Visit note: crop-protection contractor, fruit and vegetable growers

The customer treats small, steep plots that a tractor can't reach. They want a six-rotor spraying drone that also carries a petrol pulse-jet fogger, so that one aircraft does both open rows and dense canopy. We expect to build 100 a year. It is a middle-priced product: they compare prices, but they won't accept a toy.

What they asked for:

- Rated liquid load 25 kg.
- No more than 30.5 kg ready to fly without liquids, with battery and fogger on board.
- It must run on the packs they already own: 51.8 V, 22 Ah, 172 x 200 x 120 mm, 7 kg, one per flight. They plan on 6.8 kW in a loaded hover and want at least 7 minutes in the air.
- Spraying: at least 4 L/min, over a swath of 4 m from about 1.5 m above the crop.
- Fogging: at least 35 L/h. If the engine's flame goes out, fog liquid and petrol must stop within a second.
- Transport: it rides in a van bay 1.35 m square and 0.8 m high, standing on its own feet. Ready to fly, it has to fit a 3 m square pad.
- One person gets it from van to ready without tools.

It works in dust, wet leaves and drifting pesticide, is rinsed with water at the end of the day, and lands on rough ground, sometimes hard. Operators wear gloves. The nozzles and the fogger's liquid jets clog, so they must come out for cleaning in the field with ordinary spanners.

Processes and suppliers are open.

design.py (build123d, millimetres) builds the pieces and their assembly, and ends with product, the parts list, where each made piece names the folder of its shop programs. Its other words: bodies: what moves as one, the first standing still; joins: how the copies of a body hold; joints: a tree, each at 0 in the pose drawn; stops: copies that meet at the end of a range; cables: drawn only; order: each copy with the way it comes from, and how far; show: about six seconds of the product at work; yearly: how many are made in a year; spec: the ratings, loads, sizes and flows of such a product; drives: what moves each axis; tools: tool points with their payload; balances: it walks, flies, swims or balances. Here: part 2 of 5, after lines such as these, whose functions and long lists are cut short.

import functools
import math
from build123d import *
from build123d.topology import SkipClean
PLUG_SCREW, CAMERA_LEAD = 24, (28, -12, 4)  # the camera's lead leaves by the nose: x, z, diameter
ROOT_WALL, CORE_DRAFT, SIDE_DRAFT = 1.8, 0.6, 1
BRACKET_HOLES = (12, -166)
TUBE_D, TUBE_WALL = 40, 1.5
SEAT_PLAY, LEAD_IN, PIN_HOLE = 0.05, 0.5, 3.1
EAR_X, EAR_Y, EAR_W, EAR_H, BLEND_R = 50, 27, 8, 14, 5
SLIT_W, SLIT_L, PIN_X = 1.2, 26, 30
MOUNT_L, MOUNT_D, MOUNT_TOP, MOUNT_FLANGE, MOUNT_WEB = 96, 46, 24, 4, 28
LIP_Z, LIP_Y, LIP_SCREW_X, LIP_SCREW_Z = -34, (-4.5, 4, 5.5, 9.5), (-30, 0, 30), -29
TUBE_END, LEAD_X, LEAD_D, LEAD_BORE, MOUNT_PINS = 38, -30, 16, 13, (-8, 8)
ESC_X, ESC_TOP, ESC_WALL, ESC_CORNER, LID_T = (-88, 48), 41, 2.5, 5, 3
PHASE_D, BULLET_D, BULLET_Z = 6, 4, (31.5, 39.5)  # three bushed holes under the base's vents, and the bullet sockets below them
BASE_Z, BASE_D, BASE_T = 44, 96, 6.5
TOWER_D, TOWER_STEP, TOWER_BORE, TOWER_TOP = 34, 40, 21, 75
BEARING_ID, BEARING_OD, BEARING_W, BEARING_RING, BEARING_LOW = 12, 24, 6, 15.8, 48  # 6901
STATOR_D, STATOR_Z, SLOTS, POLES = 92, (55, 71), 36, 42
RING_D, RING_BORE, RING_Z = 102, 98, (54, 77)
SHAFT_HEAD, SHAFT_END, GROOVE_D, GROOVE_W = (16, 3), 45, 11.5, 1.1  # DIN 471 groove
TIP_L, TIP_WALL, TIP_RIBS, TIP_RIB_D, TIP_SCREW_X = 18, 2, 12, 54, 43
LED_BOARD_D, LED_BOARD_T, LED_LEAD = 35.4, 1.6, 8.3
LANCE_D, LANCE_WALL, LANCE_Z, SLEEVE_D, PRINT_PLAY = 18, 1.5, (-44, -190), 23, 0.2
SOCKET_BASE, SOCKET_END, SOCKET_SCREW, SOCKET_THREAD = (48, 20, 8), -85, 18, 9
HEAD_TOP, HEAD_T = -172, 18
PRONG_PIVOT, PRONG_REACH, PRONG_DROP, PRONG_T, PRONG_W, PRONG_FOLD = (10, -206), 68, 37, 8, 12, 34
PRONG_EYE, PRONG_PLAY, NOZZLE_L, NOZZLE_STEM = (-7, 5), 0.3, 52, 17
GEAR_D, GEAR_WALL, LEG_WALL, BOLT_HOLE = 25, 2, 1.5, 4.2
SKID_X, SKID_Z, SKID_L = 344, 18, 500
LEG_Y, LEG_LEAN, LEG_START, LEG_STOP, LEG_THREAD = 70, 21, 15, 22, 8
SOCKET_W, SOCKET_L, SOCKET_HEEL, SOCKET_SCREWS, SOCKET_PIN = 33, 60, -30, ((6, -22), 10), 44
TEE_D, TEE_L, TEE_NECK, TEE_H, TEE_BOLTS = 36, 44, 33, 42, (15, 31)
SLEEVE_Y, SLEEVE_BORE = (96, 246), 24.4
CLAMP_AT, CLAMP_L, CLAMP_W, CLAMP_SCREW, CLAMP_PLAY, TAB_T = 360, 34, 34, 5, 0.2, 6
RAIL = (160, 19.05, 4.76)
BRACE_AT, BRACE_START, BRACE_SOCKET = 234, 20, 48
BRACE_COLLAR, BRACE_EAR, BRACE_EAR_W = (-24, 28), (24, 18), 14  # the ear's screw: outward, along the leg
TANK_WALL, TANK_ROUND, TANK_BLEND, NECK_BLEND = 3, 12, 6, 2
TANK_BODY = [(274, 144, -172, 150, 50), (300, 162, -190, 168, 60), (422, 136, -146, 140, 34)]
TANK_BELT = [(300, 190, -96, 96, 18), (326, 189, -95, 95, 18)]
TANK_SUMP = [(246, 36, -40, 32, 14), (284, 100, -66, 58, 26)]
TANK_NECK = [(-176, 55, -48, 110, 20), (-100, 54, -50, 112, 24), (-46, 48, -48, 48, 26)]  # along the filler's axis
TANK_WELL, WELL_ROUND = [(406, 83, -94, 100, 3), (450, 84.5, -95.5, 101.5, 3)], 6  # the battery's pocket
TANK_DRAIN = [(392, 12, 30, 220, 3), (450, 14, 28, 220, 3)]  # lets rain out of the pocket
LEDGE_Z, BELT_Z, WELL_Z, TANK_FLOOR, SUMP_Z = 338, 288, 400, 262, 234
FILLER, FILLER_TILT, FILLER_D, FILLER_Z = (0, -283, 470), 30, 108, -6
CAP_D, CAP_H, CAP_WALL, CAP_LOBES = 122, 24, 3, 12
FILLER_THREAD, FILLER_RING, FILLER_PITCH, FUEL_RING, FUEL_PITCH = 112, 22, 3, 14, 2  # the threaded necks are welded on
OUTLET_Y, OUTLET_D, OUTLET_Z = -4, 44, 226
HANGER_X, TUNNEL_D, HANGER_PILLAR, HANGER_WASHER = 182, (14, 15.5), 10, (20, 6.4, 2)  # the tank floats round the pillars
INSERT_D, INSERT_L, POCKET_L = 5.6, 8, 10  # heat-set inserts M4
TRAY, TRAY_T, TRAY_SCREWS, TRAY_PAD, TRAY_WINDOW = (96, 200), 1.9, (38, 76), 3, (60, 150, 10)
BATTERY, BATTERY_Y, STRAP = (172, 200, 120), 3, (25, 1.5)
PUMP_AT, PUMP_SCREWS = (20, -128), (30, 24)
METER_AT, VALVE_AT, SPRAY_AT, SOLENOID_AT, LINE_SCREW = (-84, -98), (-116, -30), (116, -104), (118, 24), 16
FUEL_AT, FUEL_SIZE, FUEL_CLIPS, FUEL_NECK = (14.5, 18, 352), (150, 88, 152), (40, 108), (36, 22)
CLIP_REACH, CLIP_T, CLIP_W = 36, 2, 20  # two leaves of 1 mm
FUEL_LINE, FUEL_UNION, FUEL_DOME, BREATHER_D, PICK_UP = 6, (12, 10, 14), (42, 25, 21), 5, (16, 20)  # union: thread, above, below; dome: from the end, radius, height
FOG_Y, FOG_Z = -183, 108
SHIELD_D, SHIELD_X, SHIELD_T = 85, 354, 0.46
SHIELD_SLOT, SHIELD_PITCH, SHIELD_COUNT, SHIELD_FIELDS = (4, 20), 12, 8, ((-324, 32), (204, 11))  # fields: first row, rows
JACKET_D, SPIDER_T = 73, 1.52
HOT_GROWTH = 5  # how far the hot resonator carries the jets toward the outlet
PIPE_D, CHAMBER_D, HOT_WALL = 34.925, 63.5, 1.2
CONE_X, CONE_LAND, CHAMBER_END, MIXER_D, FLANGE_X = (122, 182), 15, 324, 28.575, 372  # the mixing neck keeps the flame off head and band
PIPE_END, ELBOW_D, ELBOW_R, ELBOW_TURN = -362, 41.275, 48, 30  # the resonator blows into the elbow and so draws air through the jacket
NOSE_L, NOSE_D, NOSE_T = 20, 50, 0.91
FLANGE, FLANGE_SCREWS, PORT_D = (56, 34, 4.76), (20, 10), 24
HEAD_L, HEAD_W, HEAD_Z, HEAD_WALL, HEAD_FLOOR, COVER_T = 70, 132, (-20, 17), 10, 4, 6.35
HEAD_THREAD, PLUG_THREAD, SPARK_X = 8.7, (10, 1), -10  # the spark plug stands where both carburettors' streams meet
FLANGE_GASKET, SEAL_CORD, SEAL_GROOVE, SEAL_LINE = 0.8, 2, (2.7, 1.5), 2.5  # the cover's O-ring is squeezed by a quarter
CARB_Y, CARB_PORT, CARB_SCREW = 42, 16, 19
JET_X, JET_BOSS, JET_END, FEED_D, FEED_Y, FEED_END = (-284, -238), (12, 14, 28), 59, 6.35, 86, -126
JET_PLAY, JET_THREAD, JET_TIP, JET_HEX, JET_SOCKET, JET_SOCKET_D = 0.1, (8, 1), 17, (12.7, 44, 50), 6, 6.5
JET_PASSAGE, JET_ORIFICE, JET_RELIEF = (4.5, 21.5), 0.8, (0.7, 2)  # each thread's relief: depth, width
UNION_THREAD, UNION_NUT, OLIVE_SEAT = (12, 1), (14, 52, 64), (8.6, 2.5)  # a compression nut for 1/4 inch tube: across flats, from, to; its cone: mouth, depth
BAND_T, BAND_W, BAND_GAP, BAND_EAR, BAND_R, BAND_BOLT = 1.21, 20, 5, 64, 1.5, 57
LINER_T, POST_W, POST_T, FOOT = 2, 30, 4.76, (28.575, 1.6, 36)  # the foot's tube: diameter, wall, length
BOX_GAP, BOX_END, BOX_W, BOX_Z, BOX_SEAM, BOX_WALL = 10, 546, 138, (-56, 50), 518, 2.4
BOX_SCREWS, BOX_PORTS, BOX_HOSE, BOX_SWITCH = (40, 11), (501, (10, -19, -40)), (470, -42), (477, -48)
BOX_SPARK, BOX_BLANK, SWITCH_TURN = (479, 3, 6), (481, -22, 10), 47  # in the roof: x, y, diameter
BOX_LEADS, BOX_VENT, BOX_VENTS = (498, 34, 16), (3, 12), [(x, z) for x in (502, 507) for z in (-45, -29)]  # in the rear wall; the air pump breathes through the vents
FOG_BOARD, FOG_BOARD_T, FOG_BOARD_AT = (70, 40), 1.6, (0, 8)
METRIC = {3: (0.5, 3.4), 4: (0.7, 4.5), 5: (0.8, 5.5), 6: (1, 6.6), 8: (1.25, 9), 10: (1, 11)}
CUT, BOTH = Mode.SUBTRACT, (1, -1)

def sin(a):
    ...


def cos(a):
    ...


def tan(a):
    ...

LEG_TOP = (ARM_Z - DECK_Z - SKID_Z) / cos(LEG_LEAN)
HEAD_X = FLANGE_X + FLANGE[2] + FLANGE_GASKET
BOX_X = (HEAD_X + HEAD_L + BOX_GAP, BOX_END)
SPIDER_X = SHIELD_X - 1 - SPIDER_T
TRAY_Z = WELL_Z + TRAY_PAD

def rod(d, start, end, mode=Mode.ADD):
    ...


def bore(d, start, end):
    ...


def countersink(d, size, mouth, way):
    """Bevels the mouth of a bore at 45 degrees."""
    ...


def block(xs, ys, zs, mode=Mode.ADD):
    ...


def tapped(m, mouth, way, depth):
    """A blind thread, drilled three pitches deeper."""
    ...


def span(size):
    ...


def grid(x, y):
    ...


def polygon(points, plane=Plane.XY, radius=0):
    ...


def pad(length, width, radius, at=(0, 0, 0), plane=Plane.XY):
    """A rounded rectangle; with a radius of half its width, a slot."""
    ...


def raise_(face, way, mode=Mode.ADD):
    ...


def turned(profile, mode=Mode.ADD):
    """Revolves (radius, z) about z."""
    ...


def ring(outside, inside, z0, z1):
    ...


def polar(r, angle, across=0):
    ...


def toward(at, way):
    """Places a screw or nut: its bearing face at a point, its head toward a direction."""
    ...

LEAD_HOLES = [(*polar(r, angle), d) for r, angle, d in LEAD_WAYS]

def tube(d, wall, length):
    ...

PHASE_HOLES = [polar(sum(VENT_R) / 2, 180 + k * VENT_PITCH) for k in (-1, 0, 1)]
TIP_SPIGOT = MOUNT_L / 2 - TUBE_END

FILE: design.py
def tip_hollow():
    r = TUBE_D / 2 - TIP_WALL
    inner = r - (TIP_L + TIP_SPIGOT) * tan(SIDE_DRAFT)
    with BuildPart(mode=Mode.PRIVATE) as hollow:
        turned([(0, -TIP_SPIGOT), (r, -TIP_SPIGOT), (inner, TIP_L - 4), (inner - 2, TIP_L - TIP_WALL), (0, TIP_L - TIP_WALL)])
    return hollow.part


def make_tip_cover(drilled=True):
    """Stands on the end of the motor mount, z outward."""
    r, lean = TUBE_D / 2, tan(SIDE_DRAFT)
    with BuildPart() as cover:
        outer = r - TIP_L * lean
        turned([(0, -TIP_SPIGOT), (r - TIP_SPIGOT * lean, -TIP_SPIGOT), (r, 0), (outer, TIP_L - 3), (outer - 3, TIP_L), (0, TIP_L)])
        add(tip_hollow(), mode=CUT)
        for k in range(TIP_RIBS):
            with BuildSketch(Plane.XY.rotated((0, 0, 360 * k / TIP_RIBS))):
                with Locations(((TIP_RIB_D / 2 + r - 1.5) / 2, 0)):
                    RectangleRounded(TIP_RIB_D / 2 - r + 1.5, 3, 1)
            extrude(amount=TIP_L - 4, taper=1.5)
        if drilled:
            bore(METRIC[3][1], (0, -r, TIP_SCREW_X - MOUNT_L / 2), (0, r, TIP_SCREW_X - MOUNT_L / 2))
    return cover.part


def make_tip_board():
    with BuildPart() as board:
        rod(LED_BOARD_D, (0, 0, 0), (0, 0, LED_BOARD_T))
    return board.part


# ======== Lance
def make_lance_socket():
    with BuildPart() as socket:
        raise_(pad(*SOCKET_BASE[:2], 4, (0, 0, LIP_Z)), (0, 0, -SOCKET_BASE[2]))
        rod(SLEEVE_D, (0, 0, LIP_Z), (0, 0, SOCKET_END))
        bore(LANCE_D + PRINT_PLAY, (0, 0, LANCE_Z[0]), (0, 0, SOCKET_END))
        chamfer(socket.edges().group_by(Axis.Z)[0], 0.5)
        for s in BOTH:
            bore(METRIC[4][1], (s * SOCKET_SCREW, 0, LIP_Z), (s * SOCKET_SCREW, 0, LIP_Z - SOCKET_BASE[2]))
    return socket.part


def make_lance_tube():
    return tube(LANCE_D, LANCE_WALL, LANCE_Z[0] - LANCE_Z[1])


PRONG_ANGLE = -math.degrees(math.atan2(PRONG_DROP, PRONG_REACH))
TEE_SCREW_Z = LANCE_Z[1] - 7


def make_lance_head():
    """Each prong's screw and lock nut draw the cheeks onto it."""
    (y, z), cheek = PRONG_PIVOT, (PRONG_T + PRONG_PLAY) / 2
    with BuildPart() as head:
        rod(SLEEVE_D, (0, 0, HEAD_TOP), (0, 0, LANCE_Z[1] - 3))
        extrude(polygon([(-11, LANCE_Z[1]), (-y - 13, z + 4), (-y - 12, z - 14), (y + 12, z - 14), (y + 13, z + 4), (11, LANCE_Z[1])], Plane.YZ, 3), amount=HEAD_T / 2, both=True)
        bore(LANCE_D + PRINT_PLAY, (0, 0, LANCE_Z[1]), (0, 0, HEAD_TOP))
        for s in BOTH:  # each prong swings in a fan whose sides are its stops
            edges = [Vector(polar(far, a, w)) for a, w, far in ((PRONG_ANGLE, PRONG_W / 2, 0), (PRONG_ANGLE, PRONG_W / 2, 40), (PRONG_ANGLE - PRONG_FOLD, -PRONG_W / 2, 40), (PRONG_ANGLE - PRONG_FOLD, -PRONG_W / 2, 0))]
            extrude(polygon([(s * (y + p.X), z + p.Y) for p in edges], Plane.YZ), amount=cheek, both=True, mode=CUT)
            bore(PRONG_W + 0.6, (-cheek, s * y, z), (cheek, s * y, z))
            bore(4.3, (-HEAD_T, s * y, z), (HEAD_T, s * y, z))
        bore(2.3, (-HEAD_T, 0, TEE_SCREW_Z), (3, 0, TEE_SCREW_Z))
    return head.part


def make_lance_prong():
    """Origin on its pivot; the nozzle's stem passes the eye at its end."""
    with BuildPart() as prong:
        with BuildSketch(Plane.YZ):
            SlotCenterPoint((PRONG_REACH / 2, -PRONG_DROP / 2), (0, 0), PRONG_W)
        extrude(amount=PRONG_T / 2, both=True)
        eye = [(0, PRONG_REACH, z - PRONG_DROP) for z in PRONG_EYE]
        rod(16, *eye)
        bore(8 + 2 * PRINT_PLAY, *eye)
        bore(17, eye[1], Vector(eye[1]) + Vector(0, 0, 10))  # seat for the nut
        bore(4.3, (-PRONG_T, 0, 0), (PRONG_T, 0, 0))
    return prong.part


# ======== Landing gear. Pieces on a leg have z along it and x outward.
def level(x, z):
    """A place in the level frame, as seen from a leg."""
    return (x * cos(LEG_LEAN) + z * sin(LEG_LEAN), z * cos(LEG_LEAN) - x * sin(LEG_LEAN))


SOCKET_TAPS = [(level(x, 0)[0], s * SOCKET_SCREWS[1], level(x, 0)[1]) for x in SOCKET_SCREWS[0] for s in BOTH]
LEG_DOWN = (-sin(LEG_LEAN), 0, -cos(LEG_LEAN))


def make_leg_socket():
    """Origin where the leg's axis meets the lower plate."""
    w = SOCKET_W / 2
    with BuildPart() as socket:
        extrude(polygon([level(w / cos(LEG_LEAN), 0), level(SOCKET_HEEL, 0), level(SOCKET_HEEL, -13), (-w, -34), (-w, -SOCKET_L), (w, -SOCKET_L)], Plane.XZ), amount=w, both=True)
        fillet(socket.edges().filter_by(Axis.Y).sort_by_distance((-w, 0, -34))[0], 8)
        bore(GEAR_D + SEAT_PLAY, (0, 0, -LEG_STOP), (0, 0, -SOCKET_L))
        countersink(GEAR_D, LEAD_IN, (0, 0, -SOCKET_L), (0, 0, 1))
        bore(METRIC[4][1], (0, -w, -SOCKET_PIN), (0, w, -SOCKET_PIN))
        for at in SOCKET_TAPS:
            tapped(4, at, LEG_DOWN, LEG_THREAD)
    return socket.part


LEG_CROSS_HOLES = (TEE_BOLTS[1], BRACE_AT, LEG_TOP - SOCKET_PIN)
LEG_PIN_HOLES = (CLAMP_AT - CLAMP_SCREW, CLAMP_AT + CLAMP_SCREW)


def make_leg():
    with BuildPart() as leg:
        add(ring(GEAR_D, GEAR_D - 2 * LEG_WALL, LEG_START, LEG_TOP - LEG_STOP))
        for z in LEG_CROSS_HOLES:
            bore(BOLT_HOLE, (0, -GEAR_D, z), (0, GEAR_D, z))
        for z in LEG_PIN_HOLES:
            bore(BOLT_HOLE, (0, 0, z), (GEAR_D, 0, z))
    return leg.part


def skid_holes(hand):
    """Each cross hole's middle and direction: square to the legs, and level under the fogger."""
    places = [(s * (LEG_Y + TEE_BOLTS[0]), LEG_LEAN) for s in BOTH] + [(FOG_Y, 0)]
    return [(Vector(0, y, 0), Vector(cos(lean), 0, hand * sin(lean))) for y, lean in places]


def skid(hand):
    with BuildPart() as tube_:
        rod(GEAR_D, (0, -SKID_L / 2, 0), (0, SKID_L / 2, 0))
        bore(GEAR_D - 2 * GEAR_WALL, (0, -SKID_L / 2, 0), (0, SKID_L / 2, 0))
        for centre, out in skid_holes(hand):
            bore(BOLT_HOLE, centre - out * GEAR_D, centre + out * GEAR_D)
    return tube_.part


def make_left_skid():
    return skid(1)


def make_right_skid():
    return skid(-1)


def make_skid_sleeve():
    return ring(TEE_D, SLEEVE_BORE, 0, SLEEVE_Y[1] - SLEEVE_Y[0])


def make_skid_tee():
    """Origin on the skid's axis, which runs along y."""
    with BuildPart() as tee:
        rod(TEE_D, (0, -TEE_L / 2, 0), (0, TEE_L / 2, 0))
        rod(TEE_NECK, (0, 0, 0), (0, 0, TEE_H))
        bore(GEAR_D + PRINT_PLAY, (0, -TEE_L, 0), (0, TEE_L, 0))
        bore(GEAR_D + PRINT_PLAY, (0, 0, LEG_START), (0, 0, TEE_H))
        chamfer(tee.edges().filter_by(GeomType.CIRCLE).filter_by(lambda e: abs(e.arc_center.Y) > TEE_L / 2 - 0.1 or e.arc_center.Z > TEE_H - 0.1), 0.6)
        bore(METRIC[4][1], (-TEE_D, TEE_BOLTS[0], 0), (TEE_D, TEE_BOLTS[0], 0))
        bore(METRIC[4][1], (0, -TEE_D, TEE_BOLTS[1]), (0, TEE_D, TEE_BOLTS[1]))
    return tee.part


def make_brace_clamp():
    """Origin where the brace's axis meets the leg's."""
    inward, (low, high), (x, z) = Vector(-cos(LEG_LEAN), 0, sin(LEG_LEAN)), BRACE_COLLAR, BRACE_EAR
    with BuildPart() as clamp:
        rod(TEE_D, (0, 0, low), (0, 0, high))
        rod(TEE_NECK - 1, (0, 0, 0), inward * BRACE_SOCKET)
        extrude(pad(x + 6, 16, 3, (x / 2 + 3, 0, z), Plane.XZ), amount=BRACE_EAR_W / 2, both=True)
        bore(GEAR_D + PRINT_PLAY, (0, 0, low), (0, 0, high))
        bore(GEAR_D + PRINT_PLAY, inward * BRACE_START, inward * BRACE_SOCKET)
        block((0, 2 * x), span(SLIT_W), BRACE_COLLAR, CUT)
        for a, b in ((0, 0), BRACE_EAR):
            bore(METRIC[4][1], (a, -TEE_D, b), (a, TEE_D, b))
    return clamp.part


BRACE_X, BRACE_Z = SKID_X - BRACE_AT * sin(LEG_LEAN), SKID_Z + BRACE_AT * cos(LEG_LEAN)


def make_brace():
    return tube(GEAR_D, GEAR_WALL, 2 * (BRACE_X - BRACE_START))


CLAMP_X, CLAMP_Z = SKID_X - CLAMP_AT * sin(LEG_LEAN), SKID_Z + CLAMP_AT * cos(LEG_LEAN)
TAB_HOLE = level(HANGER_X - CLAMP_X, LEDGE_Z + TAB_T - CLAMP_Z)


def make_tank_clamp():
    """A collar on the leg, with a level tab that the tank hangs from."""
    w, half, tip, low = CLAMP_W / 2, CLAMP_L / 2, HANGER_X - CLAMP_X - 8, LEDGE_Z - CLAMP_Z
    with BuildPart() as clamp:
        root = (-w, (low + TAB_T + w * sin(LEG_LEAN)) / cos(LEG_LEAN))
        heel = ((low + half * cos(LEG_LEAN)) / sin(LEG_LEAN), -half)
        extrude(polygon([(w, -half), (w, half), (-w, half), root, level(tip, low + TAB_T), level(tip, low), heel], Plane.XZ), amount=w, both=True)
        fillet(clamp.edges().filter_by(Axis.Y).sort_by_distance((root[0], 0, root[1]))[0], BLEND_R)
        bore(GEAR_D + CLAMP_PLAY, (0, 0, -CLAMP_L), (0, 0, CLAMP_L))
        countersink(GEAR_D, LEAD_IN, (0, 0, half), (0, 0, -1))
        for s in BOTH:
            bore(4, (0, 0, s * CLAMP_SCREW), (w, 0, s * CLAMP_SCREW))
        top = Vector(TAB_HOLE[0], 0, TAB_HOLE[1])
        bore(METRIC[6][1], top, top + Vector(LEG_DOWN) * TAB_T)
    return clamp.part


RAIL_HOLES = grid(LEG_Y, CLAMP_SCREW)


def make_tank_rail():
    with BuildPart() as rail:
        block((0, RAIL[2]), span(RAIL[0]), span(RAIL[1]))
        for y, z in RAIL_HOLES:
            bore(METRIC[4][1], (0, y, z), (RAIL[2], y, z))
    return rail.part


# ======== Tanks
FILLER_PLACE = Pos(*FILLER) * Rot(FILLER_TILT, 0, 0)


def rounded_body(rows, radius):
    """Chamfered boxes lofted level to level, and grown by a radius."""
    levels = [polygon([(w - c, a), (w, a + c), (w, b - c), (w - c, b), (c - w, b), (-w, b - c), (-w, a + c), (c - w, a)], Plane.XY.offset(z)).outer_wire() for z, w, a, b, c in rows]
    return Solid.make_loft(levels, ruled=True).offset_3d([], radius, kind=Kind.ARC)


HANGERS = grid(HANGER_X, LEG_Y)
TRAY_INSERTS = [(x, y + BATTERY_Y, WELL_Z) for x, y in grid(*TRAY_SCREWS)]
FLOOR_INSERTS = [(PUMP_AT[0] + x, PUMP_AT[1] + y, TANK_FLOOR) for x, y in grid(*PUMP_SCREWS)]
FLOOR_INSERTS += [(x + s * LINE_SCREW, y, TANK_FLOOR) for x, y in (METER_AT, VALVE_AT, SPRAY_AT, SOLENOID_AT) for s in BOTH]


def insert_pocket(mouth, way, wall):
    """The pocket for a knurled heat-set insert; with a wall, the boss that the melt builds over it."""
    r = INSERT_D / 2 + wall
    with BuildPart(mode=Mode.PRIVATE) as pocket:
        rod(2 * r, (0, 0, -1), (0, 0, POCKET_L + wall))
        fillet(pocket.edges().group_by(Axis.Z)[-1], wall + POCKET_L - INSERT_L)
        if wall:
            turned([(0, -1), (r + 1, -1), (r + 1, wall), (r, wall + 1), (0, wall + 1)])
    return toward(mouth, way) * pocket.part


def tunnel(wall):
    """A hanger pillar's way through the tank's belt; with a wall, the tube that the melt builds round it."""
    low, high = (d / 2 + wall for d in TUNNEL_D)
    with BuildPart(mode=Mode.PRIVATE) as way:
        turned([(0, BELT_Z), (low, BELT_Z), (high, LEDGE_Z), (0, LEDGE_Z)])
        if wall:
            for r, z, s in ((low, BELT_Z, 1), (high, LEDGE_Z, -1)):
                turned([(0, z), (r + 1, z), (r + 1, z + wall * s), (r - 1, z + (wall + 2) * s), (0, z + (wall + 2) * s)])
    return way.part


def spout(d, z0, z1, wall):
    """A closed neck along z, as it comes out of the mould."""
    with BuildPart(mode=Mode.PRIVATE) as neck:
        rod(d - 2 * wall, (0, 0, z0), (0, 0, z1 - math.copysign(wall, z1 - z0)))
        if wall:
            chamfer(neck.edges().sort_by_distance((0, 0, z1)).filter_by(GeomType.CIRCLE)[0], 0.8)
    return neck.part


def blend_in(body, lump, radius):
    add(lump)
    fillet(body.edges(Select.NEW), radius)


@functools.cache
def tank_body(wall=0.0):
    with BuildPart() as body:
        add(rounded_body(TANK_BODY, TANK_ROUND - wall))
        for lump in (rounded_body(TANK_BELT, TANK_ROUND - wall), FILLER_PLACE * rounded_body(TANK_NECK, TANK_ROUND - wall)):
            blend_in(body, lump, TANK_BLEND + wall)
        for lump in (rounded_body(TANK_SUMP, TANK_ROUND - wall), FILLER_PLACE * spout(FILLER_D, -50, FILLER_Z - FILLER_RING, wall), Pos(0, OUTLET_Y) * spout(OUTLET_D, SUMP_Z + 10, OUTLET_Z, wall)):
            blend_in(body, lump, NECK_BLEND + wall)
        for rows in (TANK_DRAIN, TANK_WELL):
            add(rounded_body(rows, WELL_ROUND + wall), mode=CUT)
            fillet(body.edges(Select.NEW), TANK_BLEND - wall)
        add([Pos(x, y) * tunnel(wall) for x, y in HANGERS], mode=CUT)
        add([insert_pocket(mouth, (0, 0, way), wall) for way, mouths in ((-1, TRAY_INSERTS), (1, FLOOR_INSERTS)) for mouth in mouths], mode=CUT)
    return body.part


FILLER_BORE, OUTLET_BORE = FILLER_D - 16, 25


def make_tank():
    with BuildPart() as tank:
        add(tank_body())
        add(tank_body(TANK_WALL), mode=CUT)
        with Locations(FILLER_PLACE):
            bore(FILLER_BORE, (0, 0, FILLER_Z - FILLER_RING - 6), (0, 0, FILLER_Z))
        bore(OUTLET_BORE, (0, OUTLET_Y, OUTLET_Z), (0, OUTLET_Y, OUTLET_Z + 6))
    return tank.part


GASKET_T, GASKET_GRIP = 2, 0.4  # as squeezed; each gasket is sprung into the relief behind its cap's thread
TANK_GASKET, FUEL_GASKET = (100, 3), (30, 2.5)  # bore, free thickness
CAP_TOP, RELIEF_END = GASKET_T + CAP_WALL, GASKET_T - 0.2


def thread_core(thread, pitch):
    return thread - 1.08 * pitch


def screw_cap(d, thread, pitch, height, lobes):
    """A fluted cap that stands on a gasket on its neck's top, z = 0."""
    with BuildPart() as cap:
        with BuildSketch(Plane.XY.offset(CAP_TOP - height)):
            Circle(d / 2)
            with PolarLocations(d / 2 + d / 6 - d / 50, lobes, 180 / lobes):
                Circle(d / 6, mode=CUT)
        extrude(amount=height, taper=SIDE_DRAFT)
        bore(thread, (0, 0, CAP_TOP - height), (0, 0, RELIEF_END))
        bore(thread_core(thread, pitch), (0, 0, RELIEF_END), (0, 0, GASKET_T))
    return cap.part


def make_tank_cap():
    r = CAP_D / 2
    with BuildPart() as cap:
        add(screw_cap(CAP_D, FILLER_THREAD, FILLER_PITCH, CAP_H, CAP_LOBES))
        turned([(r - 9, CAP_TOP), (r - 5, CAP_TOP), (r - 5.5, CAP_TOP + 2), (r - 8.5, CAP_TOP + 2)])
        with BuildSketch(Plane.XY.offset(CAP_TOP)):  # the grip bar, which swells round the vent
            Rectangle(14, CAP_D - 16)
            Circle(15)
        extrude(amount=2.5, taper=10)
        turned([(4.5, CAP_TOP + 2.5), (5, CAP_TOP + 1), (10.5, CAP_TOP + 1), (11, CAP_TOP + 2.5)], CUT)
        Hole(1)
    return cap.part


FUEL_CAP_H = 16


def make_fuel_cap():
    """Carries a sealed union, in which the hoses swivel as it turns."""
    with BuildPart() as cap:
        add(screw_cap(FUEL_NECK[0] + 8, FUEL_NECK[0], FUEL_PITCH, FUEL_CAP_H, 10))
        Hole(FUEL_UNION[0] / 2 + 0.1)
    return cap.part


def make_tank_gasket():
    """Soft closed-cell EPDM sponge, which neck and cap each press in."""
    return ring(FILLER_THREAD + GASKET_GRIP, TANK_GASKET[0], 0, TANK_GASKET[1])


def make_fuel_gasket():
    return ring(FUEL_NECK[0] + GASKET_GRIP, FUEL_GASKET[0], 0, FUEL_GASKET[1])


FUEL_SPOUT = (42, FUEL_SIZE[1] / 2, FUEL_SIZE[2])
FUEL_VENT = Vector(FUEL_SIZE[0] - FUEL_DOME[0], FUEL_SIZE[1] / 2, FUEL_SIZE[2] + FUEL_DOME[2])
FUEL_INSERTS = [(0, CLIP_REACH - FUEL_AT[1], z) for z in FUEL_CLIPS]


def fuel_crest(wall):
    """The vent dome, and the neck's seat, which runs into it so that the mould draws along the insert pockets."""
    (x, y, z), width = FUEL_SPOUT, FUEL_NECK[0] - 2 * wall
    with BuildPart(mode=Mode.PRIVATE) as crest:
        extrude(pad(FUEL_VENT.X - x + width, width, width / 2, ((x + FUEL_VENT.X) / 2, y, z + FUEL_NECK[1] - FUEL_RING - wall)), amount=-FUEL_NECK[1])
        if wall:
            chamfer(crest.edges().group_by(Axis.Z)[-1], 0.8)
        add(Pos(FUEL_VENT - Vector(0, 0, FUEL_DOME[1])) * Solid.make_sphere(FUEL_DOME[1] - wall))
    return crest.part


@functools.cache
def fuel_body(wall=0.0):
    x, y, z = FUEL_SIZE
    with BuildPart() as body:
        block((wall, x - wall), (wall, y - wall), (wall, z - wall))
        fillet(body.edges(), TANK_ROUND - wall)
        blend_in(body, fuel_crest(wall), NECK_BLEND + wall)
        for mouth in FUEL_INSERTS:
            add(insert_pocket(mouth, (1, 0, 0), wall), mode=CUT)
    return body.part


def make_fuel_tank():
    with BuildPart() as tank:
        add(fuel_body())
        add(fuel_body(TANK_WALL), mode=CUT)
        bore(OUTLET_BORE, Vector(FUEL_SPOUT) + Vector(0, 0, FUEL_NECK[1] - FUEL_RING - 6), Vector(FUEL_SPOUT) + Vector(0, 0, FUEL_NECK[1]))
        bore(BREATHER_D, FUEL_VENT, FUEL_VENT - Vector(0, 0, 2 * TANK_WALL))
    return tank.part


def make_battery_tray():
    """Anchors the strap on the pocket's floor."""
    with BuildPart() as tray:
        extrude(pad(*TRAY, 10), amount=TRAY_T)
        with Locations(*grid(*TRAY_SCREWS)):
            Hole(METRIC[4][1] / 2)
        raise_(pad(*TRAY_WINDOW), (0, 0, TRAY_T), CUT)
    return tray.part


BATTERY_PAD, PAD_X = (24, 180, 10), 66


def make_battery_pad():
    with BuildPart() as strip:
        extrude(pad(*BATTERY_PAD[:2], 3), amount=BATTERY_PAD[2])
    return strip.part


# ======== Fogger. Round pieces have z along their axis.
def slot_rows():
    """The shield's staggered rows of slots: place along it, first angle from the seam, count. They leave room round the jets."""
    step, rows = 360 / SHIELD_COUNT, []
    for z, odd in [(first + k * SHIELD_PITCH, k % 2) for first, count in SHIELD_FIELDS for k in range(count)]:
        angles = [step * (k + 0.5 + 0.5 * odd) for k in range(SHIELD_COUNT - odd)]
        beside_jet = any(abs(z - x) < JET_HOLE / 2 + SHIELD_SLOT[0] for x in JET_HOLE_X)
        runs = [[a for a in angles if s * (a - JET_ANGLE) > 30] for s in (-1, 1)] if beside_jet else [angles]
        rows += [(z, run[0], len(run)) for run in runs if run]
    return rows


JET_ANGLE, JET_HOLE, SEAM_GAP = 270, 18, 0.2
JET_HOLE_X = [x - HOT_GROWTH / 2 for x in JET_X]


def rolled_tube(d, wall, half, hoops=()):
    """A rolled sheet with its seam toward +x and holes for the jets; its faces are divided at the hoops."""
    levels = [-half, *hoops, half]
    with SkipClean(), BuildPart() as shell:
        section = Face(Wire.make_polygon([(d / 2, 0, z) for z in levels] + [(d / 2 - wall, 0, z) for z in levels[::-1]]))
        revolve(section, Axis.Z, 360 - math.degrees(2 * SEAM_GAP / d), clean=False)
        add([Solid.make_cylinder(JET_HOLE / 2, d, Plane((0, 0, z), z_dir=(*polar(1, JET_ANGLE), 0))) for z in JET_HOLE_X], clean=False, mode=CUT)
    return shell.part


def make_shield():
    width, length = SHIELD_SLOT
    chord = (SHIELD_D - SHIELD_T) * math.sin(length / (SHIELD_D - SHIELD_T))
    punch = Solid.make_box(8, chord, width, Plane((SHIELD_D / 2 - 4, -chord / 2, -width / 2)))
    sheet = rolled_tube(SHIELD_D, SHIELD_T, SHIELD_X, sorted({z + s * width / 2 for z, _, _ in slot_rows() for s in BOTH}))
    with SkipClean(), BuildPart() as shield:
        add(sheet, clean=False)
        add([Pos(0, 0, z) * Rot(0, 0, first + 360 * k / SHIELD_COUNT) * punch for z, first, count in slot_rows() for k in range(count)], clean=False, mode=CUT)
    return shield.part


def make_jacket():
    return rolled_tube(JACKET_D, SHIELD_T, SPIDER_X)


def spider(hole, vent_circle, vent, count):
    """Holds shield and jacket round a hot tube, and lets the cooling air through."""
    with BuildPart() as disc:
        add(ring(SHIELD_D - 2 * SHIELD_T - 0.2, hole + 0.2, 0, SPIDER_T))
        with PolarLocations(vent_circle / 2, count):
            Hole(vent / 2)
    return disc.part


def make_outlet_spider():
    """The resonator slides in it as it grows."""
    return spider(PIPE_D, (PIPE_D + JACKET_D) / 2, 12, 8)


def make_head_spider():
    return spider(MIXER_D, (MIXER_D + JACKET_D) / 2, 16, 8)


NOSE_INSIDE = [(ELBOW_D / 2 - HOT_WALL, 0), (NOSE_D / 2, 0), (SHIELD_D / 2 - NOSE_T, NOSE_L - NOSE_T)]
NOSE_X = 0.4 - NOSE_L - SHIELD_X


def make_diffuser():
    with BuildPart() as nose:
        (r0, z0), (r1, z1), (r2, z2) = NOSE_INSIDE
        slope = math.degrees(math.atan2(z2 - z1, r2 - r1))
        turned([*NOSE_INSIDE, (r2 + NOSE_T * sin(slope), z2 - NOSE_T * cos(slope)), (r1 + NOSE_T * tan(slope / 2), -NOSE_T), (r0, -NOSE_T)])
    return nose.part


def make_resonator():
    with BuildPart() as pipe:
        add(ring(PIPE_D, PIPE_D - 2 * HOT_WALL, PIPE_END, CONE_X[0]))
        for z in JET_X:
            bore(JET_BOSS[0], (0, 0, z), (*polar(PIPE_D, JET_ANGLE), z))
    return pipe.part


CONE_OUTSIDE = [(PIPE_D / 2, CONE_X[0]), (CHAMBER_D / 2, CONE_X[1] - CONE_LAND), (CHAMBER_D / 2, CONE_X[1])]
CONE_INSIDE = [(r - HOT_WALL, z) for r, z in CONE_OUTSIDE[::-1]]


def make_chamber_cone():
    with BuildPart() as cone:
        turned(CONE_OUTSIDE + CONE_INSIDE)
    return cone.part


def make_chamber():
    return ring(CHAMBER_D, CHAMBER_D - 2 * HOT_WALL, CONE_X[1], CHAMBER_END)


def make_chamber_end():
    return ring(CHAMBER_D, MIXER_D - 2 * HOT_WALL, 0, SPIDER_T)


def make_mixing_neck():
    return ring(MIXER_D, MIXER_D - 2 * HOT_WALL, CHAMBER_END + SPIDER_T, FLANGE_X)


def flange(thickness):
    with BuildPart() as plate:
        extrude(pad(*FLANGE[:2], 6), amount=thickness)
        Hole(PORT_D / 2)
        with Locations(*grid(*FLANGE_SCREWS)):
            Hole(METRIC[5][1] / 2)
    return plate.part


def make_chamber_flange():
    return flange(FLANGE[2])


def make_flange_gasket():
    return flange(FLANGE_GASKET)


def make_jet_boss():
    return ring(JET_BOSS[0] - JET_PLAY, JET_THREAD[0], JET_BOSS[1], JET_BOSS[2])


JET_OUTSIDE = [(3.2, JET_TIP), (JET_THREAD[0] / 2, JET_TIP + 0.8), (JET_THREAD[0] / 2, JET_BOSS[2]), (5, JET_BOSS[2]), (5, JET_HEX[1])]
JET_UNION = [(UNION_THREAD[0] / 2 - 0.7, JET_END), (UNION_THREAD[0] / 2, JET_END - 0.7), (UNION_THREAD[0] / 2, JET_HEX[2])]
JET_RELIEFS = [(m - 2 * JET_RELIEF[0], (z, z + JET_RELIEF[1])) for m, z in ((JET_THREAD[0], JET_BOSS[2] - JET_RELIEF[1]), (UNION_THREAD[0], JET_HEX[2]))]


def make_jet():
    with BuildPart() as jet:
        turned([(0, JET_TIP), *JET_OUTSIDE, (0, JET_HEX[1])])
        with BuildSketch(Plane.XY.offset(JET_HEX[1])):
            RegularPolygon(JET_HEX[0] / 2, 6, major_radius=False)
        extrude(amount=JET_HEX[2] - JET_HEX[1])
        turned([(0, JET_END), *JET_UNION, (0, JET_HEX[2])])
        for d, zs in JET_RELIEFS:
            add(ring(2 * JET_HEX[0], d, *zs), mode=CUT)
        bore(JET_SOCKET_D, (0, 0, JET_END - JET_SOCKET), (0, 0, JET_END))
        turned([(0, JET_END), (OLIVE_SEAT[0] / 2, JET_END), (JET_SOCKET_D / 2, JET_END - OLIVE_SEAT[1]), (0, JET_END - OLIVE_SEAT[1])], CUT)
        d, point = JET_PASSAGE
        turned([(0, point), (d / 2, point + 0.3 * d), (d / 2, JET_END), (0, JET_END)], CUT)
        Hole(JET_ORIFICE / 2)
    return jet.part


FEED_R, FEED_WALL, BRANCH_HOLE = 13, 0.9, 3


def make_feed_pipe():
    """In the fogger's frame."""
    x, y = JET_X[0], -FEED_Y
    with BuildPart() as pipe:
        with BuildLine():
            FilletPolyline((x, JET_SOCKET - JET_END, 0), (x, y, 0), (FEED_END, y, 0), radius=FEED_R)
        with BuildSketch(Plane((x, JET_SOCKET - JET_END, 0), z_dir=(0, -1, 0))):
            Circle(FEED_D / 2)
            Circle(FEED_D / 2 - FEED_WALL, mode=CUT)
        sweep()
        bore(BRANCH_HOLE, (JET_X[1], y, 0), (JET_X[1], y + FEED_D, 0))
    return pipe.part


BRANCH_REACH = FEED_Y - JET_END + JET_SOCKET  # to the feed pipe's axis
BRANCH_L = BRANCH_REACH - 2.2


def make_feed_branch():
    """Its end is notched to sit on the feed pipe."""
    with BuildPart() as branch:
        add(tube(FEED_D, FEED_WALL, BRANCH_L))
        bore(FEED_D, (-FEED_D, 0, BRANCH_REACH), (FEED_D, 0, BRANCH_REACH))
    return branch.part


BAND_IN = SHIELD_D / 2 + LINER_T
BAND_ARC = math.degrees(math.acos((BAND_GAP / 2 + BAND_T + BAND_R) / (BAND_IN + BAND_T + BAND_R)))  # the bend of an ear


def make_band():
    """A collar round the shield, whose axis is x, with two ears toward +y."""
    corner = Vector((BAND_IN + BAND_T + BAND_R) * sin(BAND_ARC), BAND_GAP / 2 + BAND_T + BAND_R)
    with BuildPart() as band:
        with BuildSketch(Plane.YZ):
            with BuildLine():
                for r, bend, z in ((BAND_IN, BAND_R + BAND_T, BAND_GAP / 2), (BAND_IN + BAND_T, BAND_R, BAND_GAP / 2 + BAND_T)):
                    start = (r * sin(BAND_ARC), r * cos(BAND_ARC))
                    ThreePointArc((-r, 0), (0, r), start)
                    RadiusArc(start, (corner.X, z), -bend)
                    Line((corner.X, z), (BAND_EAR, z))
                Line((-BAND_IN, 0), (-BAND_IN - BAND_T, 0))
                Line((BAND_EAR, BAND_GAP / 2), (BAND_EAR, BAND_GAP / 2 + BAND_T))
            make_face()
            mirror(about=Plane.XZ)
        extrude(amount=BAND_W / 2, both=True)
        with Locations((0, BAND_BOLT)):
            Hole(METRIC[5][1] / 2)
    return band.part


POST_AXIS = FOG_Z - SKID_Z - FOOT[0] / 2


def make_fogger_post():
    """A web between foot and band; y is up, from the foot."""
    with BuildPart() as post:
        block(span(POST_W), (0, POST_AXIS), (0, POST_T))
        bore(2 * (BAND_IN + BAND_T), (0, POST_AXIS, 0), (0, POST_AXIS, POST_T))
    return post.part


def make_fogger_foot():
    """Slides over the skid's end."""
    d, wall, length = FOOT
    with BuildPart() as foot:
        add(ring(d, d - 2 * wall, *span(length)))
        bore(BOLT_HOLE, (-d, 0, 0), (d, 0, 0))
    return foot.part


HEAD_MID = HEAD_X + HEAD_L / 2
COVER_HOLES = [(HEAD_MID + x, y) for x, y in grid(HEAD_L / 2 - 6, HEAD_W / 2 - 6)]

CARB_HOLES = [(HEAD_MID + x, y) for x, y in grid(CARB_SCREW, CARB_Y)]
HEAD_TAPS = (  # thread, mouth, way in
    [(4, (x, y, HEAD_Z[1]), (0, 0, -1)) for x, y in COVER_HOLES]
    + [(5, (HEAD_X, y, z), (1, 0, 0)) for y, z in grid(*FLANGE_SCREWS)]
    + [(4, (HEAD_X + HEAD_L, y, z), (-1, 0, 0)) for y, z in grid(*BOX_SCREWS)]
)
HEAD_ROOM = (HEAD_L - 2 * HEAD_WALL - 6, HEAD_W - 2 * HEAD_WALL - 4, 8)


def head_room(grow, z):
    return pad(HEAD_ROOM[0] + 2 * grow, HEAD_ROOM[1] + 2 * grow, HEAD_ROOM[2] + grow, (HEAD_MID, 0, z))


def seal_groove():
    """Its outer and its inner edge."""
    return [head_room(SEAL_LINE + s * SEAL_GROOVE[0] / 2, HEAD_Z[1]) for s in BOTH]


def make_engine_head():
    """The plenum between the carburettors and the chamber, in the fogger's frame."""
    with BuildPart() as head:
        raise_(pad(HEAD_L, HEAD_W, 6, (HEAD_MID, 0, HEAD_Z[0])), (0, 0, HEAD_Z[1] - HEAD_Z[0]))
        for edge, mode in zip(seal_groove(), (CUT, Mode.ADD)):
            raise_(edge, (0, 0, -SEAL_GROOVE[1]), mode)
        raise_(head_room(0, HEAD_Z[0] + HEAD_FLOOR), (0, 0, HEAD_L), CUT)
        bore(PORT_D, (HEAD_X, 0, 0), (HEAD_MID, 0, 0))
        bore(PLUG_THREAD[0], (HEAD_MID, HEAD_W / 2, 0), (HEAD_MID, 0, 0))  # pressure switch M10 x 1
        for m, mouth, way in HEAD_TAPS:
            tapped(m, mouth, way, HEAD_THREAD)
    return head.part


def make_head_cover(drilled=True):
    with BuildPart() as cover:
        extrude(pad(HEAD_L, HEAD_W, 6, (HEAD_MID, 0, 0)), amount=COVER_T)
        with Locations(*COVER_HOLES):
            Hole(METRIC[4][1] / 2)
        with Locations(*[(HEAD_MID, s * CARB_Y) for s in BOTH]):
            Hole(CARB_PORT / 2)
        if drilled:
            with Locations(*CARB_HOLES):
                Hole(2)
            with Locations((HEAD_MID + SPARK_X, 0)):
                Hole(PLUG_THREAD[0] / 2)  # spark plug M10 x 1
    return cover.part


BOX_MID, BOX_H = sum(BOX_Z) / 2, BOX_Z[1] - BOX_Z[0]
BOX_LID_SCREWS = [(BOX_SEAM - 5, s * 45, BOX_Z[0]) for s in BOTH]
FOG_BOARD_HOLES = grid(FOG_BOARD[0] / 2 - 4, FOG_BOARD[1] / 2 - 4)


def box_face(x, wall=0.0):
    return pad(BOX_W - 2 * wall, BOX_H - 2 * wall, max(4 - wall, 1), (x, 0, BOX_MID), Plane.YZ)


def make_fogger_box():
    x0, front = BOX_X[0], -BOX_W / 2
    with BuildPart() as box:
        raise_(box_face(x0), (BOX_SEAM - x0, 0, 0))
        raise_(box_face(x0 + BOX_WALL, BOX_WALL), (BOX_SEAM - x0, 0, 0), CUT)
        for y, z in FOG_BOARD_HOLES:
            at = Vector(x0 + BOX_WALL, FOG_BOARD_AT[0] + y, FOG_BOARD_AT[1] + z)
            rod(7, at, at + Vector(8, 0, 0))
            bore(2.3, at, at + Vector(8, 0, 0))
        for y, z in grid(*BOX_SCREWS):
            bore(METRIC[4][1], (x0, y, z), (x0 + BOX_WALL, y, z))
        for x, z, d in [*((BOX_PORTS[0], z, 12.2) for z in BOX_PORTS[1]), (*BOX_HOSE, 14.2)]:
            bore(d, (x, front, z), (x, front + BOX_WALL, z))
        bore(BOX_LEADS[2], (BOX_LEADS[0], -front, BOX_LEADS[1]), (BOX_LEADS[0], -front - BOX_WALL, BOX_LEADS[1]))
        for x, z in BOX_VENTS:
            raise_(pad(*BOX_VENT, BOX_VENT[0] / 2, (x, -front, z), Plane.XZ), (0, -BOX_WALL, 0), CUT)
        for x, y, d in [(*BOX_SWITCH, 6.2), BOX_SPARK, BOX_BLANK]:
            bore(d, (x, y, BOX_Z[1] - BOX_WALL), (x, y, BOX_Z[1]))
        for x, y, z in BOX_LID_SCREWS:
            bore(METRIC[3][1], (x, y, z), (x, y, z + BOX_WALL))
    return box.part


def make_box_lid():
    with BuildPart() as lid:
        raise_(box_face(BOX_SEAM), (BOX_X[1] - BOX_SEAM, 0, 0))
        chamfer(lid.edges().group_by(Axis.X)[-1], 1)
        raise_(box_face(BOX_SEAM, BOX_WALL + PRINT_PLAY), (-9, 0, 0))
        raise_(box_face(BOX_SEAM - 9, 2 * BOX_WALL + PRINT_PLAY), (BOX_X[1] - BOX_SEAM + 9 - BOX_WALL, 0, 0), CUT)
        for x, y, z in BOX_LID_SCREWS:
            block((BOX_SEAM - 9, BOX_X[1] - BOX_WALL), (y - 4, y + 4), (z + 2 * BOX_WALL, z + 12))
            bore(2.3, (x, y, z), (x, y, z + 12))
    return lid.part


def make_fogger_board():
    with BuildPart() as board:
        block(span(FOG_BOARD[0]), span(FOG_BOARD[1]), (0, FOG_BOARD_T))
        with Locations(*FOG_BOARD_HOLES):
            Hole(1.6)
    return board.part


# ======== Bought parts. A screw's origin is under its head, its shank points to -z.
CAP_HEADS = {3: (5.5, 2.5), 4: (7, 3), 5: (8.5, 4), 6: (10, 5)}  # diameter, key
BUTTON_HEADS = {3: (5.7, 1.65, 2), 4: (7.6, 2.2, 2.5), 6: (10.5, 3.3, 4)}
LOCK_NUTS = {3: (5.5, 2.4, 4), 4: (7, 3.2, 5), 5: (8, 4.7, 6.2), 6: (10, 5.2, 7)}  # across flats, hexagon, overall


def hexagon(flats, z0, z1, mode=Mode.ADD):
    raise_(polygon([polar(flats / 2 / cos(30), 60 * k) for k in range(6)], Plane.XY.offset(z0)), (0, 0, z1 - z0), mode)


@functools.cache
def make_cap_screw(m, length):
    head, key = CAP_HEADS[m]
    with BuildPart() as screw:
        turned([(0, -length), (m / 2, -length), (m / 2, 0), (head / 2, 0), (head / 2, m), (0, m)])
        hexagon(key, 0.45 * m, m, CUT)
    return screw.part


@functools.cache
def make_button_screw(m, length):
    head, high, key = BUTTON_HEADS[m]
    with BuildPart() as screw:
        turned([(0, -length), (m / 2, -length), (m / 2, 0), (head / 2, 0), (0.46 * head, 0.4 * high), (0.7 * key, high), (0, high)])
        hexagon(key, 0.3 * high, high, CUT)
    return screw.part


def make_hexagon_screw(m, length, flats, high):
    with BuildPart() as screw:
        rod(m, (0, 0, -length), (0, 0, 0))
        hexagon(flats, 0, high)
    return screw.part


@functools.cache
def make_tapping_screw(length):
    with BuildPart() as screw:
        turned([(0, -length), (0.3, -length), (1.45, 2.3 - length), (1.45, 0), (2.75, 0), (2.75, 1.4), (1.8, 2.4), (0, 2.4)])
        for a, b in ((3, 0.7), (0.7, 3)):
            block(span(a), span(b), (1, 2.4), CUT)
    return screw.part


@functools.cache
def make_lock_nut(m):
    flats, high, overall = LOCK_NUTS[m]
    with BuildPart() as nut:
        hexagon(flats, 0, high)
        rod(0.9 * flats, (0, 0, high), (0, 0, overall))
        Hole(m / 2)
    return nut.part


@functools.cache
def make_hexagon(flats, m, high):
    """A panel nut or a standoff."""
    with BuildPart() as nut:
        hexagon(flats, 0, high)
        Hole(m / 2)
    return nut.part


SHOULDER_THREAD, SHOULDER_NECK = 11, 2.6


def make_shoulder_screw(length):
    """ISO 7379, 8 mm with M6; the shoulder's end lies on z = 0."""
    with BuildPart() as screw:
        turned([(0, -SHOULDER_THREAD), (3, -SHOULDER_THREAD), (3, -SHOULDER_NECK), (2.29, -SHOULDER_NECK), (2.29, 0), (3.98, 0), (3.98, length), (6.5, length), (6.5, length + 5), (6, length + 5.5), (0, length + 5.5)])
        hexagon(4, length + 2.2, length + 5.5, CUT)
    return screw.part


def make_circlip():
    with BuildPart() as clip:
        add(ring(BEARING_RING, GROOVE_D, BEARING_LOW - 1, BEARING_LOW))
        block((0, BEARING_RING), span(1.5), (0, BEARING_LOW), CUT)
    return clip.part


def make_stator():
    z0, z1 = STATOR_Z
    r, pitch = STATOR_D / 2, 360 / SLOTS
    with BuildPart() as stator:
        turned([(TOWER_D / 2, z0), (20, z0), (20, z1 - 5), (28, z1 - 5), (28, z0), (r, z0), (r, z1), (TOWER_D / 2, z1)])
        coil = Solid.make_box(11, 4.8, z1 - z0 + 7, Plane((32.5, -2.4, z0 - 3.5)))
        add([Rot(0, 0, k * pitch) * coil for k in range(SLOTS)])
        for x, y in PHASE_HOLES:  # stiff sleeved tails that end in bullet plugs
            rod(BULLET_D, (x, y, BULLET_Z[0]), (x, y, z0))
    return stator.part


def make_magnet_ring():
    z0, z1 = STATOR_Z
    with BuildPart() as rotor:
        add(ring(RING_D, RING_BORE, *RING_Z))
        magnet = Solid.make_box(3, 6, z1 - z0, Plane((STATOR_D / 2 + 0.5, -3, z0)))
        add([Rot(0, 0, 360 * k / POLES) * magnet for k in range(POLES)])
    return rotor.part


ESC_BOARD_Z = MOUNT_TOP + ESC_WALL + 2.5


def make_speed_controller():
    """Its transistors lie face down on the housing's floor. Its leads leave its underside, over the lead bush; the motor plugs in from above."""
    z = ESC_BOARD_Z
    with BuildPart() as esc:
        block((ESC_X[0] + 5, ESC_X[1] - 5), span(38), (z, z + 1.6))
        for x in (-10, 10, 30):
            for s in BOTH:
                block((x - 7, x + 7), (s * 3, s * 16), (z - 2.5, z))
        for s in BOTH:
            rod(16, (-72, s * 9.5, z), (-72, s * 9.5, z + 25))
        block((-8, 8), span(16), (z, z + 3))
        for x, y in PHASE_HOLES:
            rod(PHASE_D, (x, y, z), (x, y, BULLET_Z[1]))
            bore(BULLET_D, (x, y, BULLET_Z[0] - 0.5), (x, y, BULLET_Z[1]))
            countersink(BULLET_D, LEAD_IN, (x, y, BULLET_Z[1]), (0, 0, -1))
    return esc.part


def make_lead_bush():
    """Lines the leads' way through housing, mount and tube."""
    with BuildPart() as bush:
        r, inner, floor, end = LEAD_D / 2 + 0.1, LEAD_BORE / 2, MOUNT_TOP + ESC_WALL, TUBE_D / 2 - 4
        turned([(inner, end), (r, end), (r, floor), (r + 2, floor), (r + 2, floor + 1), (inner, floor + 1)])
    return bush.part


def make_phase_bush():
    """Lines a phase lead's way through the lid and the base's vent."""
    with BuildPart() as bush:
        r, top = PHASE_D / 2 + 0.1, BASE_Z + BASE_T
        turned([(2, ESC_TOP - 1), (r + 1, ESC_TOP - 1), (r + 1, ESC_TOP), (r, ESC_TOP), (r, top), (2, top)])
    return bush.part


def make_nozzle_body():
    """With its anti-drip valve at the side."""
    with BuildPart() as body:
        turned([(1.5, NOZZLE_STEM + 4), (3.2, NOZZLE_STEM + 4), (3.2, NOZZLE_STEM), (4, NOZZLE_STEM), (4, 0), (7, 0), (9, -4), (9, 18 - NOZZLE_L), (6, 18 - NOZZLE_L), (6, 8 - NOZZLE_L), (1.5, 8 - NOZZLE_L)])
        rod(16, (-3, 0, -20), (-14, 0, -20))
        rod(22, (-12, 0, -20), (-22, 0, -20))
        rod(11, (-22, 0, -20), (-27, 0, -20))
    return body.part


def make_nozzle_cap():
    with BuildPart() as cap:
        turned([(0.6, -NOZZLE_L), (4, -NOZZLE_L), (5, 4 - NOZZLE_L), (9, 4 - NOZZLE_L), (11, 7 - NOZZLE_L), (11, 18 - NOZZLE_L), (6, 18 - NOZZLE_L), (6, 8 - NOZZLE_L), (0.6, 8 - NOZZLE_L)])
        for s in BOTH:
            block((s * 10, s * 14), span(4), (9 - NOZZLE_L, 18 - NOZZLE_L))
    return cap.part


TEE_ARM, TEE_STAND = 19, 9.5


def push_port(way):
    rod(13, (0, 0, 0), Vector(way) * (TEE_ARM - 3))
    rod(14, Vector(way) * (TEE_ARM - 2), Vector(way) * TEE_ARM)
    rod(10, (0, 0, 0), Vector(way) * TEE_ARM)


def make_push_tee(lug=False):
    """The run lies along y, the branch points to +z."""
    with BuildPart() as tee:
        for way in ((0, 1, 0), (0, -1, 0), (0, 0, 1)):
            push_port(way)
        if lug:
            block(span(6), span(7), (0, -10))
            rod(7, (-3, 0, -10), (TEE_STAND, 0, -10))
            bore(3.2, (-3, 0, -10), (TEE_STAND, 0, -10))
        bore(5, (0, -TEE_ARM, 0), (0, TEE_ARM, 0))
        bore(5, (0, 0, 0), (0, 0, TEE_ARM))
    return tee.part


def make_stem_fitting(stem, run):
    """Its stem points to -z and its branch to +y; with a run it is a tee, without one an elbow."""
    with BuildPart() as fitting:
        rod(14, (0, 0, -TEE_STAND), (0, 0, 7))
        rod(stem, (0, 0, 0), (0, 0, -TEE_STAND - 14))
        for way in [(0, 1, 0), (0, 0, 1)][: 1 + run]:
            push_port(way)
        bore(5.5, (0, 0, -2 * TEE_ARM), (0, 0, TEE_ARM if run else 3))
        bore(5, (0, 0, 0), (0, TEE_ARM, 0))
    return fitting.part


TIE_W = 3.6


def make_cable_tie(d, other):
    """Round a tube along z, and a hose or fitting that lies against it toward +x."""
    with BuildPart() as tie:
        for grow, mode in ((1, Mode.ADD), (0, CUT)):
            big, small, apart = d / 2 + grow, other / 2 + grow, (d + other) / 2 + 0.6
            turn = math.degrees(math.acos((big - small) / apart))
            rod(2 * big, (0, 0, -TIE_W / 2), (0, 0, TIE_W / 2), mode)
            rod(2 * small, (apart, 0, -TIE_W / 2), (apart, 0, TIE_W / 2), mode)
            corners = [Vector(x + r * cos(turn), s * r * sin(turn)) for x, r, s in ((0, big, 1), (0, big, -1), (apart, small, -1), (apart, small, 1))]
            raise_(polygon([(p.X, p.Y) for p in corners], Plane.XY.offset(-TIE_W / 2)), (0, 0, TIE_W), mode)
        block((apart + other / 2 + 0.5, apart + other / 2 + 5), span(5), span(5))
    return tie.part


def make_p_clip():
    r = GEAR_D / 2
    with BuildPart() as clip:
        rod(GEAR_D + CLIP_T, (0, 0, -CLIP_W / 2), (0, 0, CLIP_W / 2))
        block((r, r + CLIP_T), (0, CLIP_REACH + 7), span(CLIP_W))
        bore(GEAR_D, (0, 0, -CLIP_W), (0, 0, CLIP_W))
        bore(METRIC[4][1], (0, CLIP_REACH, 0), (GEAR_D, CLIP_REACH, 0))
    return clip.part


def make_grommet(d, t, blind=False):
    """For a hole in a wall whose outside is z = 0."""
    with BuildPart() as grommet:
        r = d / 2
        turned([(r - 2, -1.5), (r + 1, -1.5), (r + 2, 0), (r, 0), (r, t), (r + 1, t), (r - 0.5, t + 1.5), (r - 2, t + 1.5)])
        if blind:
            rod(d, (0, 0, -1.5), (0, 0, 0))
    return grommet.part


def make_tube_plug():
    with BuildPart() as plug:
        inner = GEAR_D / 2 - GEAR_WALL
        turned([(0, 4), (GEAR_D / 2 - 2, 4), (GEAR_D / 2, 2), (GEAR_D / 2, 0), (inner - 1.5, 0), (inner - 1.5, -12), (inner - 2.7, -12), (inner - 2.7, 2.5), (0, 2.5)])
        for z in (-4, -7, -10):  # ribs that bend in the bore
            turned([(inner - 1.5, z), (inner + 0.4, z + 0.6), (inner + 0.4, z + 1), (inner - 1.5, z + 1)])
    return plug.part


def make_module(length, width, high, sockets):
    """A cased unit with a row of sockets in each end."""
    with BuildPart() as module:
        extrude(pad(length, width, 4), amount=high)
        chamfer(module.edges().group_by(Axis.Z)[-1], 1)
        for k in range(sockets):
            y = (k - (sockets - 1) / 2) * 11
            for s in BOTH:
                block((s * length / 2, s * (length / 2 - 1)), (y - 4, y + 4), (high / 2 - 2.5, high / 2 + 2.5), CUT)
    return module.part


MODULES = {  # angle, distance from the centre, length, width, height, sockets
    "Flight controller": (90, 0, 73, 46, 18, 3),
    "Power module": (210, 108, 54, 36, 14, 1),
    "CAN hub": (330, 110, 54, 46, 14, 3),
    "Receiver": (150, 108, 40, 32, 12, 1),
    "Converter": (30, 108, 54, 34, 16, 2),
    "Radio": (270, 112, 56, 48, 14, 2),
    "Satellite receiver": (90, 114, 46, 46, 12, 1),  # on its stand, across the hub from the battery's leads
}


def make_radio():
    length, width, high = MODULES["Radio"][2:5]
    with BuildPart() as radio:
        add(make_module(*MODULES["Radio"][2:]))
        raise_(pad(30, 30, 3, (0, 0, high)), (0, 0, 6))
        add(ring(28, 13, high + 1, high + 6), mode=CUT)
        add([Rot(0, 0, 45 * k) * Solid.make_box(8.5, 1.2, 4, Plane((6, -0.6, high + 0.5))) for k in range(8)])
    return radio.part


CAMERA, LAMP_X = (108, 31, 22), 33


def make_camera():
    """Its back lies on z = 0."""
    with BuildPart() as camera:
        extrude(pad(*CAMERA[:2], 13), amount=CAMERA[2])
        chamfer(camera.edges().group_by(Axis.Z)[-1], 1.5)
        rod(14, (0, 0, CAMERA[2]), (0, 0, CAMERA[2] + 8))
        bore(9, (0, 0, CAMERA[2] + 7), (0, 0, CAMERA[2] + 8))
        for s in BOTH:
            bore(20, (s * LAMP_X, 0, CAMERA[2] - 6), (s * LAMP_X, 0, CAMERA[2]))
            bore(3, (s * BRACKET_HOLES[0], 0, 0), (s * BRACKET_HOLES[0], 0, 7))
    return camera.part


def make_lamp():
    with BuildPart() as lamp:
        turned([(0, 0), (10, 0), (10, 5.5), (9, 5.5), (3, 1.5), (2, 3), (0, 3.5)])
    return lamp.part


def make_antenna():
    """Its stud points to -z, its whip to +x."""
    with BuildPart() as antenna:
        turned([(0, -7), (3.175, -7), (3.175, 0), (4.5, 0), (4.5, 6), (5.5, 6), (5.5, 30), (4, 30), (4, 38), (0, 38)])
        rod(12, (-7, 0, 38), (96, 0, 38))
        chamfer(antenna.edges().group_by(Axis.X)[-1], 2)
    return antenna.part


def make_battery():
    x, y, z = BATTERY
    with BuildPart() as battery:
        block(span(x), span(y), (0, z))
        chamfer(battery.edges(), 5)
        for s in BOTH:
            block((s * x / 2, s * (x / 2 - 1)), span(y - 60), (22, z - 18), CUT)
            for a, b in grid(54, z / 2 - 18):
                block((a - 15, a + 15), (s * y / 2, s * (y / 2 - 2)), (z / 2 + b - 9, z / 2 + b + 9), CUT)
            for a in (-45, -22, 22, 45):
                block((a - 1, a + 1), (s * y / 2, s * (y / 2 - 1)), (32, z - 32), CUT)
    return battery.part


BATTERY_Z = WELL_Z + BATTERY_PAD[2]


def make_strap():
    high = BATTERY_Z + BATTERY[2] - TRAY_Z
    with BuildPart() as strap:
        extrude(pad(TRAY[1] + 2 * STRAP[1], high + 2 * STRAP[1], 2, (0, 0, high / 2), Plane.YZ), amount=STRAP[0] / 2, both=True)
        block(span(STRAP[0]), span(TRAY[1]), (0, high), CUT)
    return strap.part


PLUG_POLE, PLUG_BODY, PLUG_Z, PLUG_FLANGE = 8, (33, 17), (-44, 8), 3


def make_battery_plug():
    """Plug and socket together; the socket's flange lies under z = 0."""
    with BuildPart() as plug:
        extrude(pad(2 * PLUG_SCREW + 9, LEAD_HOLES[0][2] + 4, 6), amount=-PLUG_FLANGE)
        extrude(pad(*PLUG_BODY, PLUG_BODY[1] / 2, (0, 0, PLUG_Z[0])), amount=PLUG_Z[1] - PLUG_Z[0])
        for s in BOTH:
            bore(METRIC[3][1], (s * PLUG_SCREW, 0, 0), (s * PLUG_SCREW, 0, -PLUG_FLANGE))
    return plug.part


PUMP_PORT, PUMP_BORE = (44, -42, -30), 10


def make_pump():
    """Hangs under z = 0."""
    x, y, z = PUMP_PORT
    with BuildPart() as pump:
        extrude(pad(2 * PUMP_SCREWS[0] + 12, 2 * PUMP_SCREWS[1] + 12, 5), amount=-3)
        rod(48, (0, -14, -26), (0, 42, -26))
        raise_(pad(48, 50, 8, (0, -14, -27), Plane.XZ), (0, -40, 0))
        for a, b in grid(17, 17):
            rod(6, (a, -54, b - 27), (a, -56, b - 27))
        rod(16, (-x, y, z), (x, y, z))
        bore(PUMP_BORE, (-x, y, z), (x, y, z))
        for a, b in grid(*PUMP_SCREWS):
            bore(METRIC[4][1], (a, b, 0), (a, b, -3))
    return pump.part


LINE_PORT = (34, -17)


def make_line_unit(drum):
    """A flow meter or valve that hangs under z = 0, with push-in ports along y."""
    y, z = LINE_PORT
    with BuildPart() as unit:
        extrude(pad(42, 14, 7), amount=-3)
        rod(23, (0, 0, 0), (0, 0, -drum))
        rod(17, (0, -y, z), (0, y, z))
        bore(8, (0, -y, z), (0, y, z))
        for s in BOTH:
            bore(METRIC[4][1], (s * LINE_SCREW, 0, 0), (s * LINE_SCREW, 0, -3))
    return unit.part


FUEL_BARB = (24, 8, -14)


def make_fuel_solenoid():
    """Hangs under z = 0, with both barbs toward +x."""
    x, y, z = FUEL_BARB
    with BuildPart() as valve:
        extrude(pad(42, 14, 7), amount=-3)
        extrude(pad(20, 26, 3), amount=-20)
        rod(18, (0, 0, 0), (0, 0, -38))
        for s in BOTH:
            rod(4.5, (0, s * y, z), (x, s * y, z))
            bore(METRIC[4][1], (s * LINE_SCREW, 0, 0), (s * LINE_SCREW, 0, -3))
    return valve.part
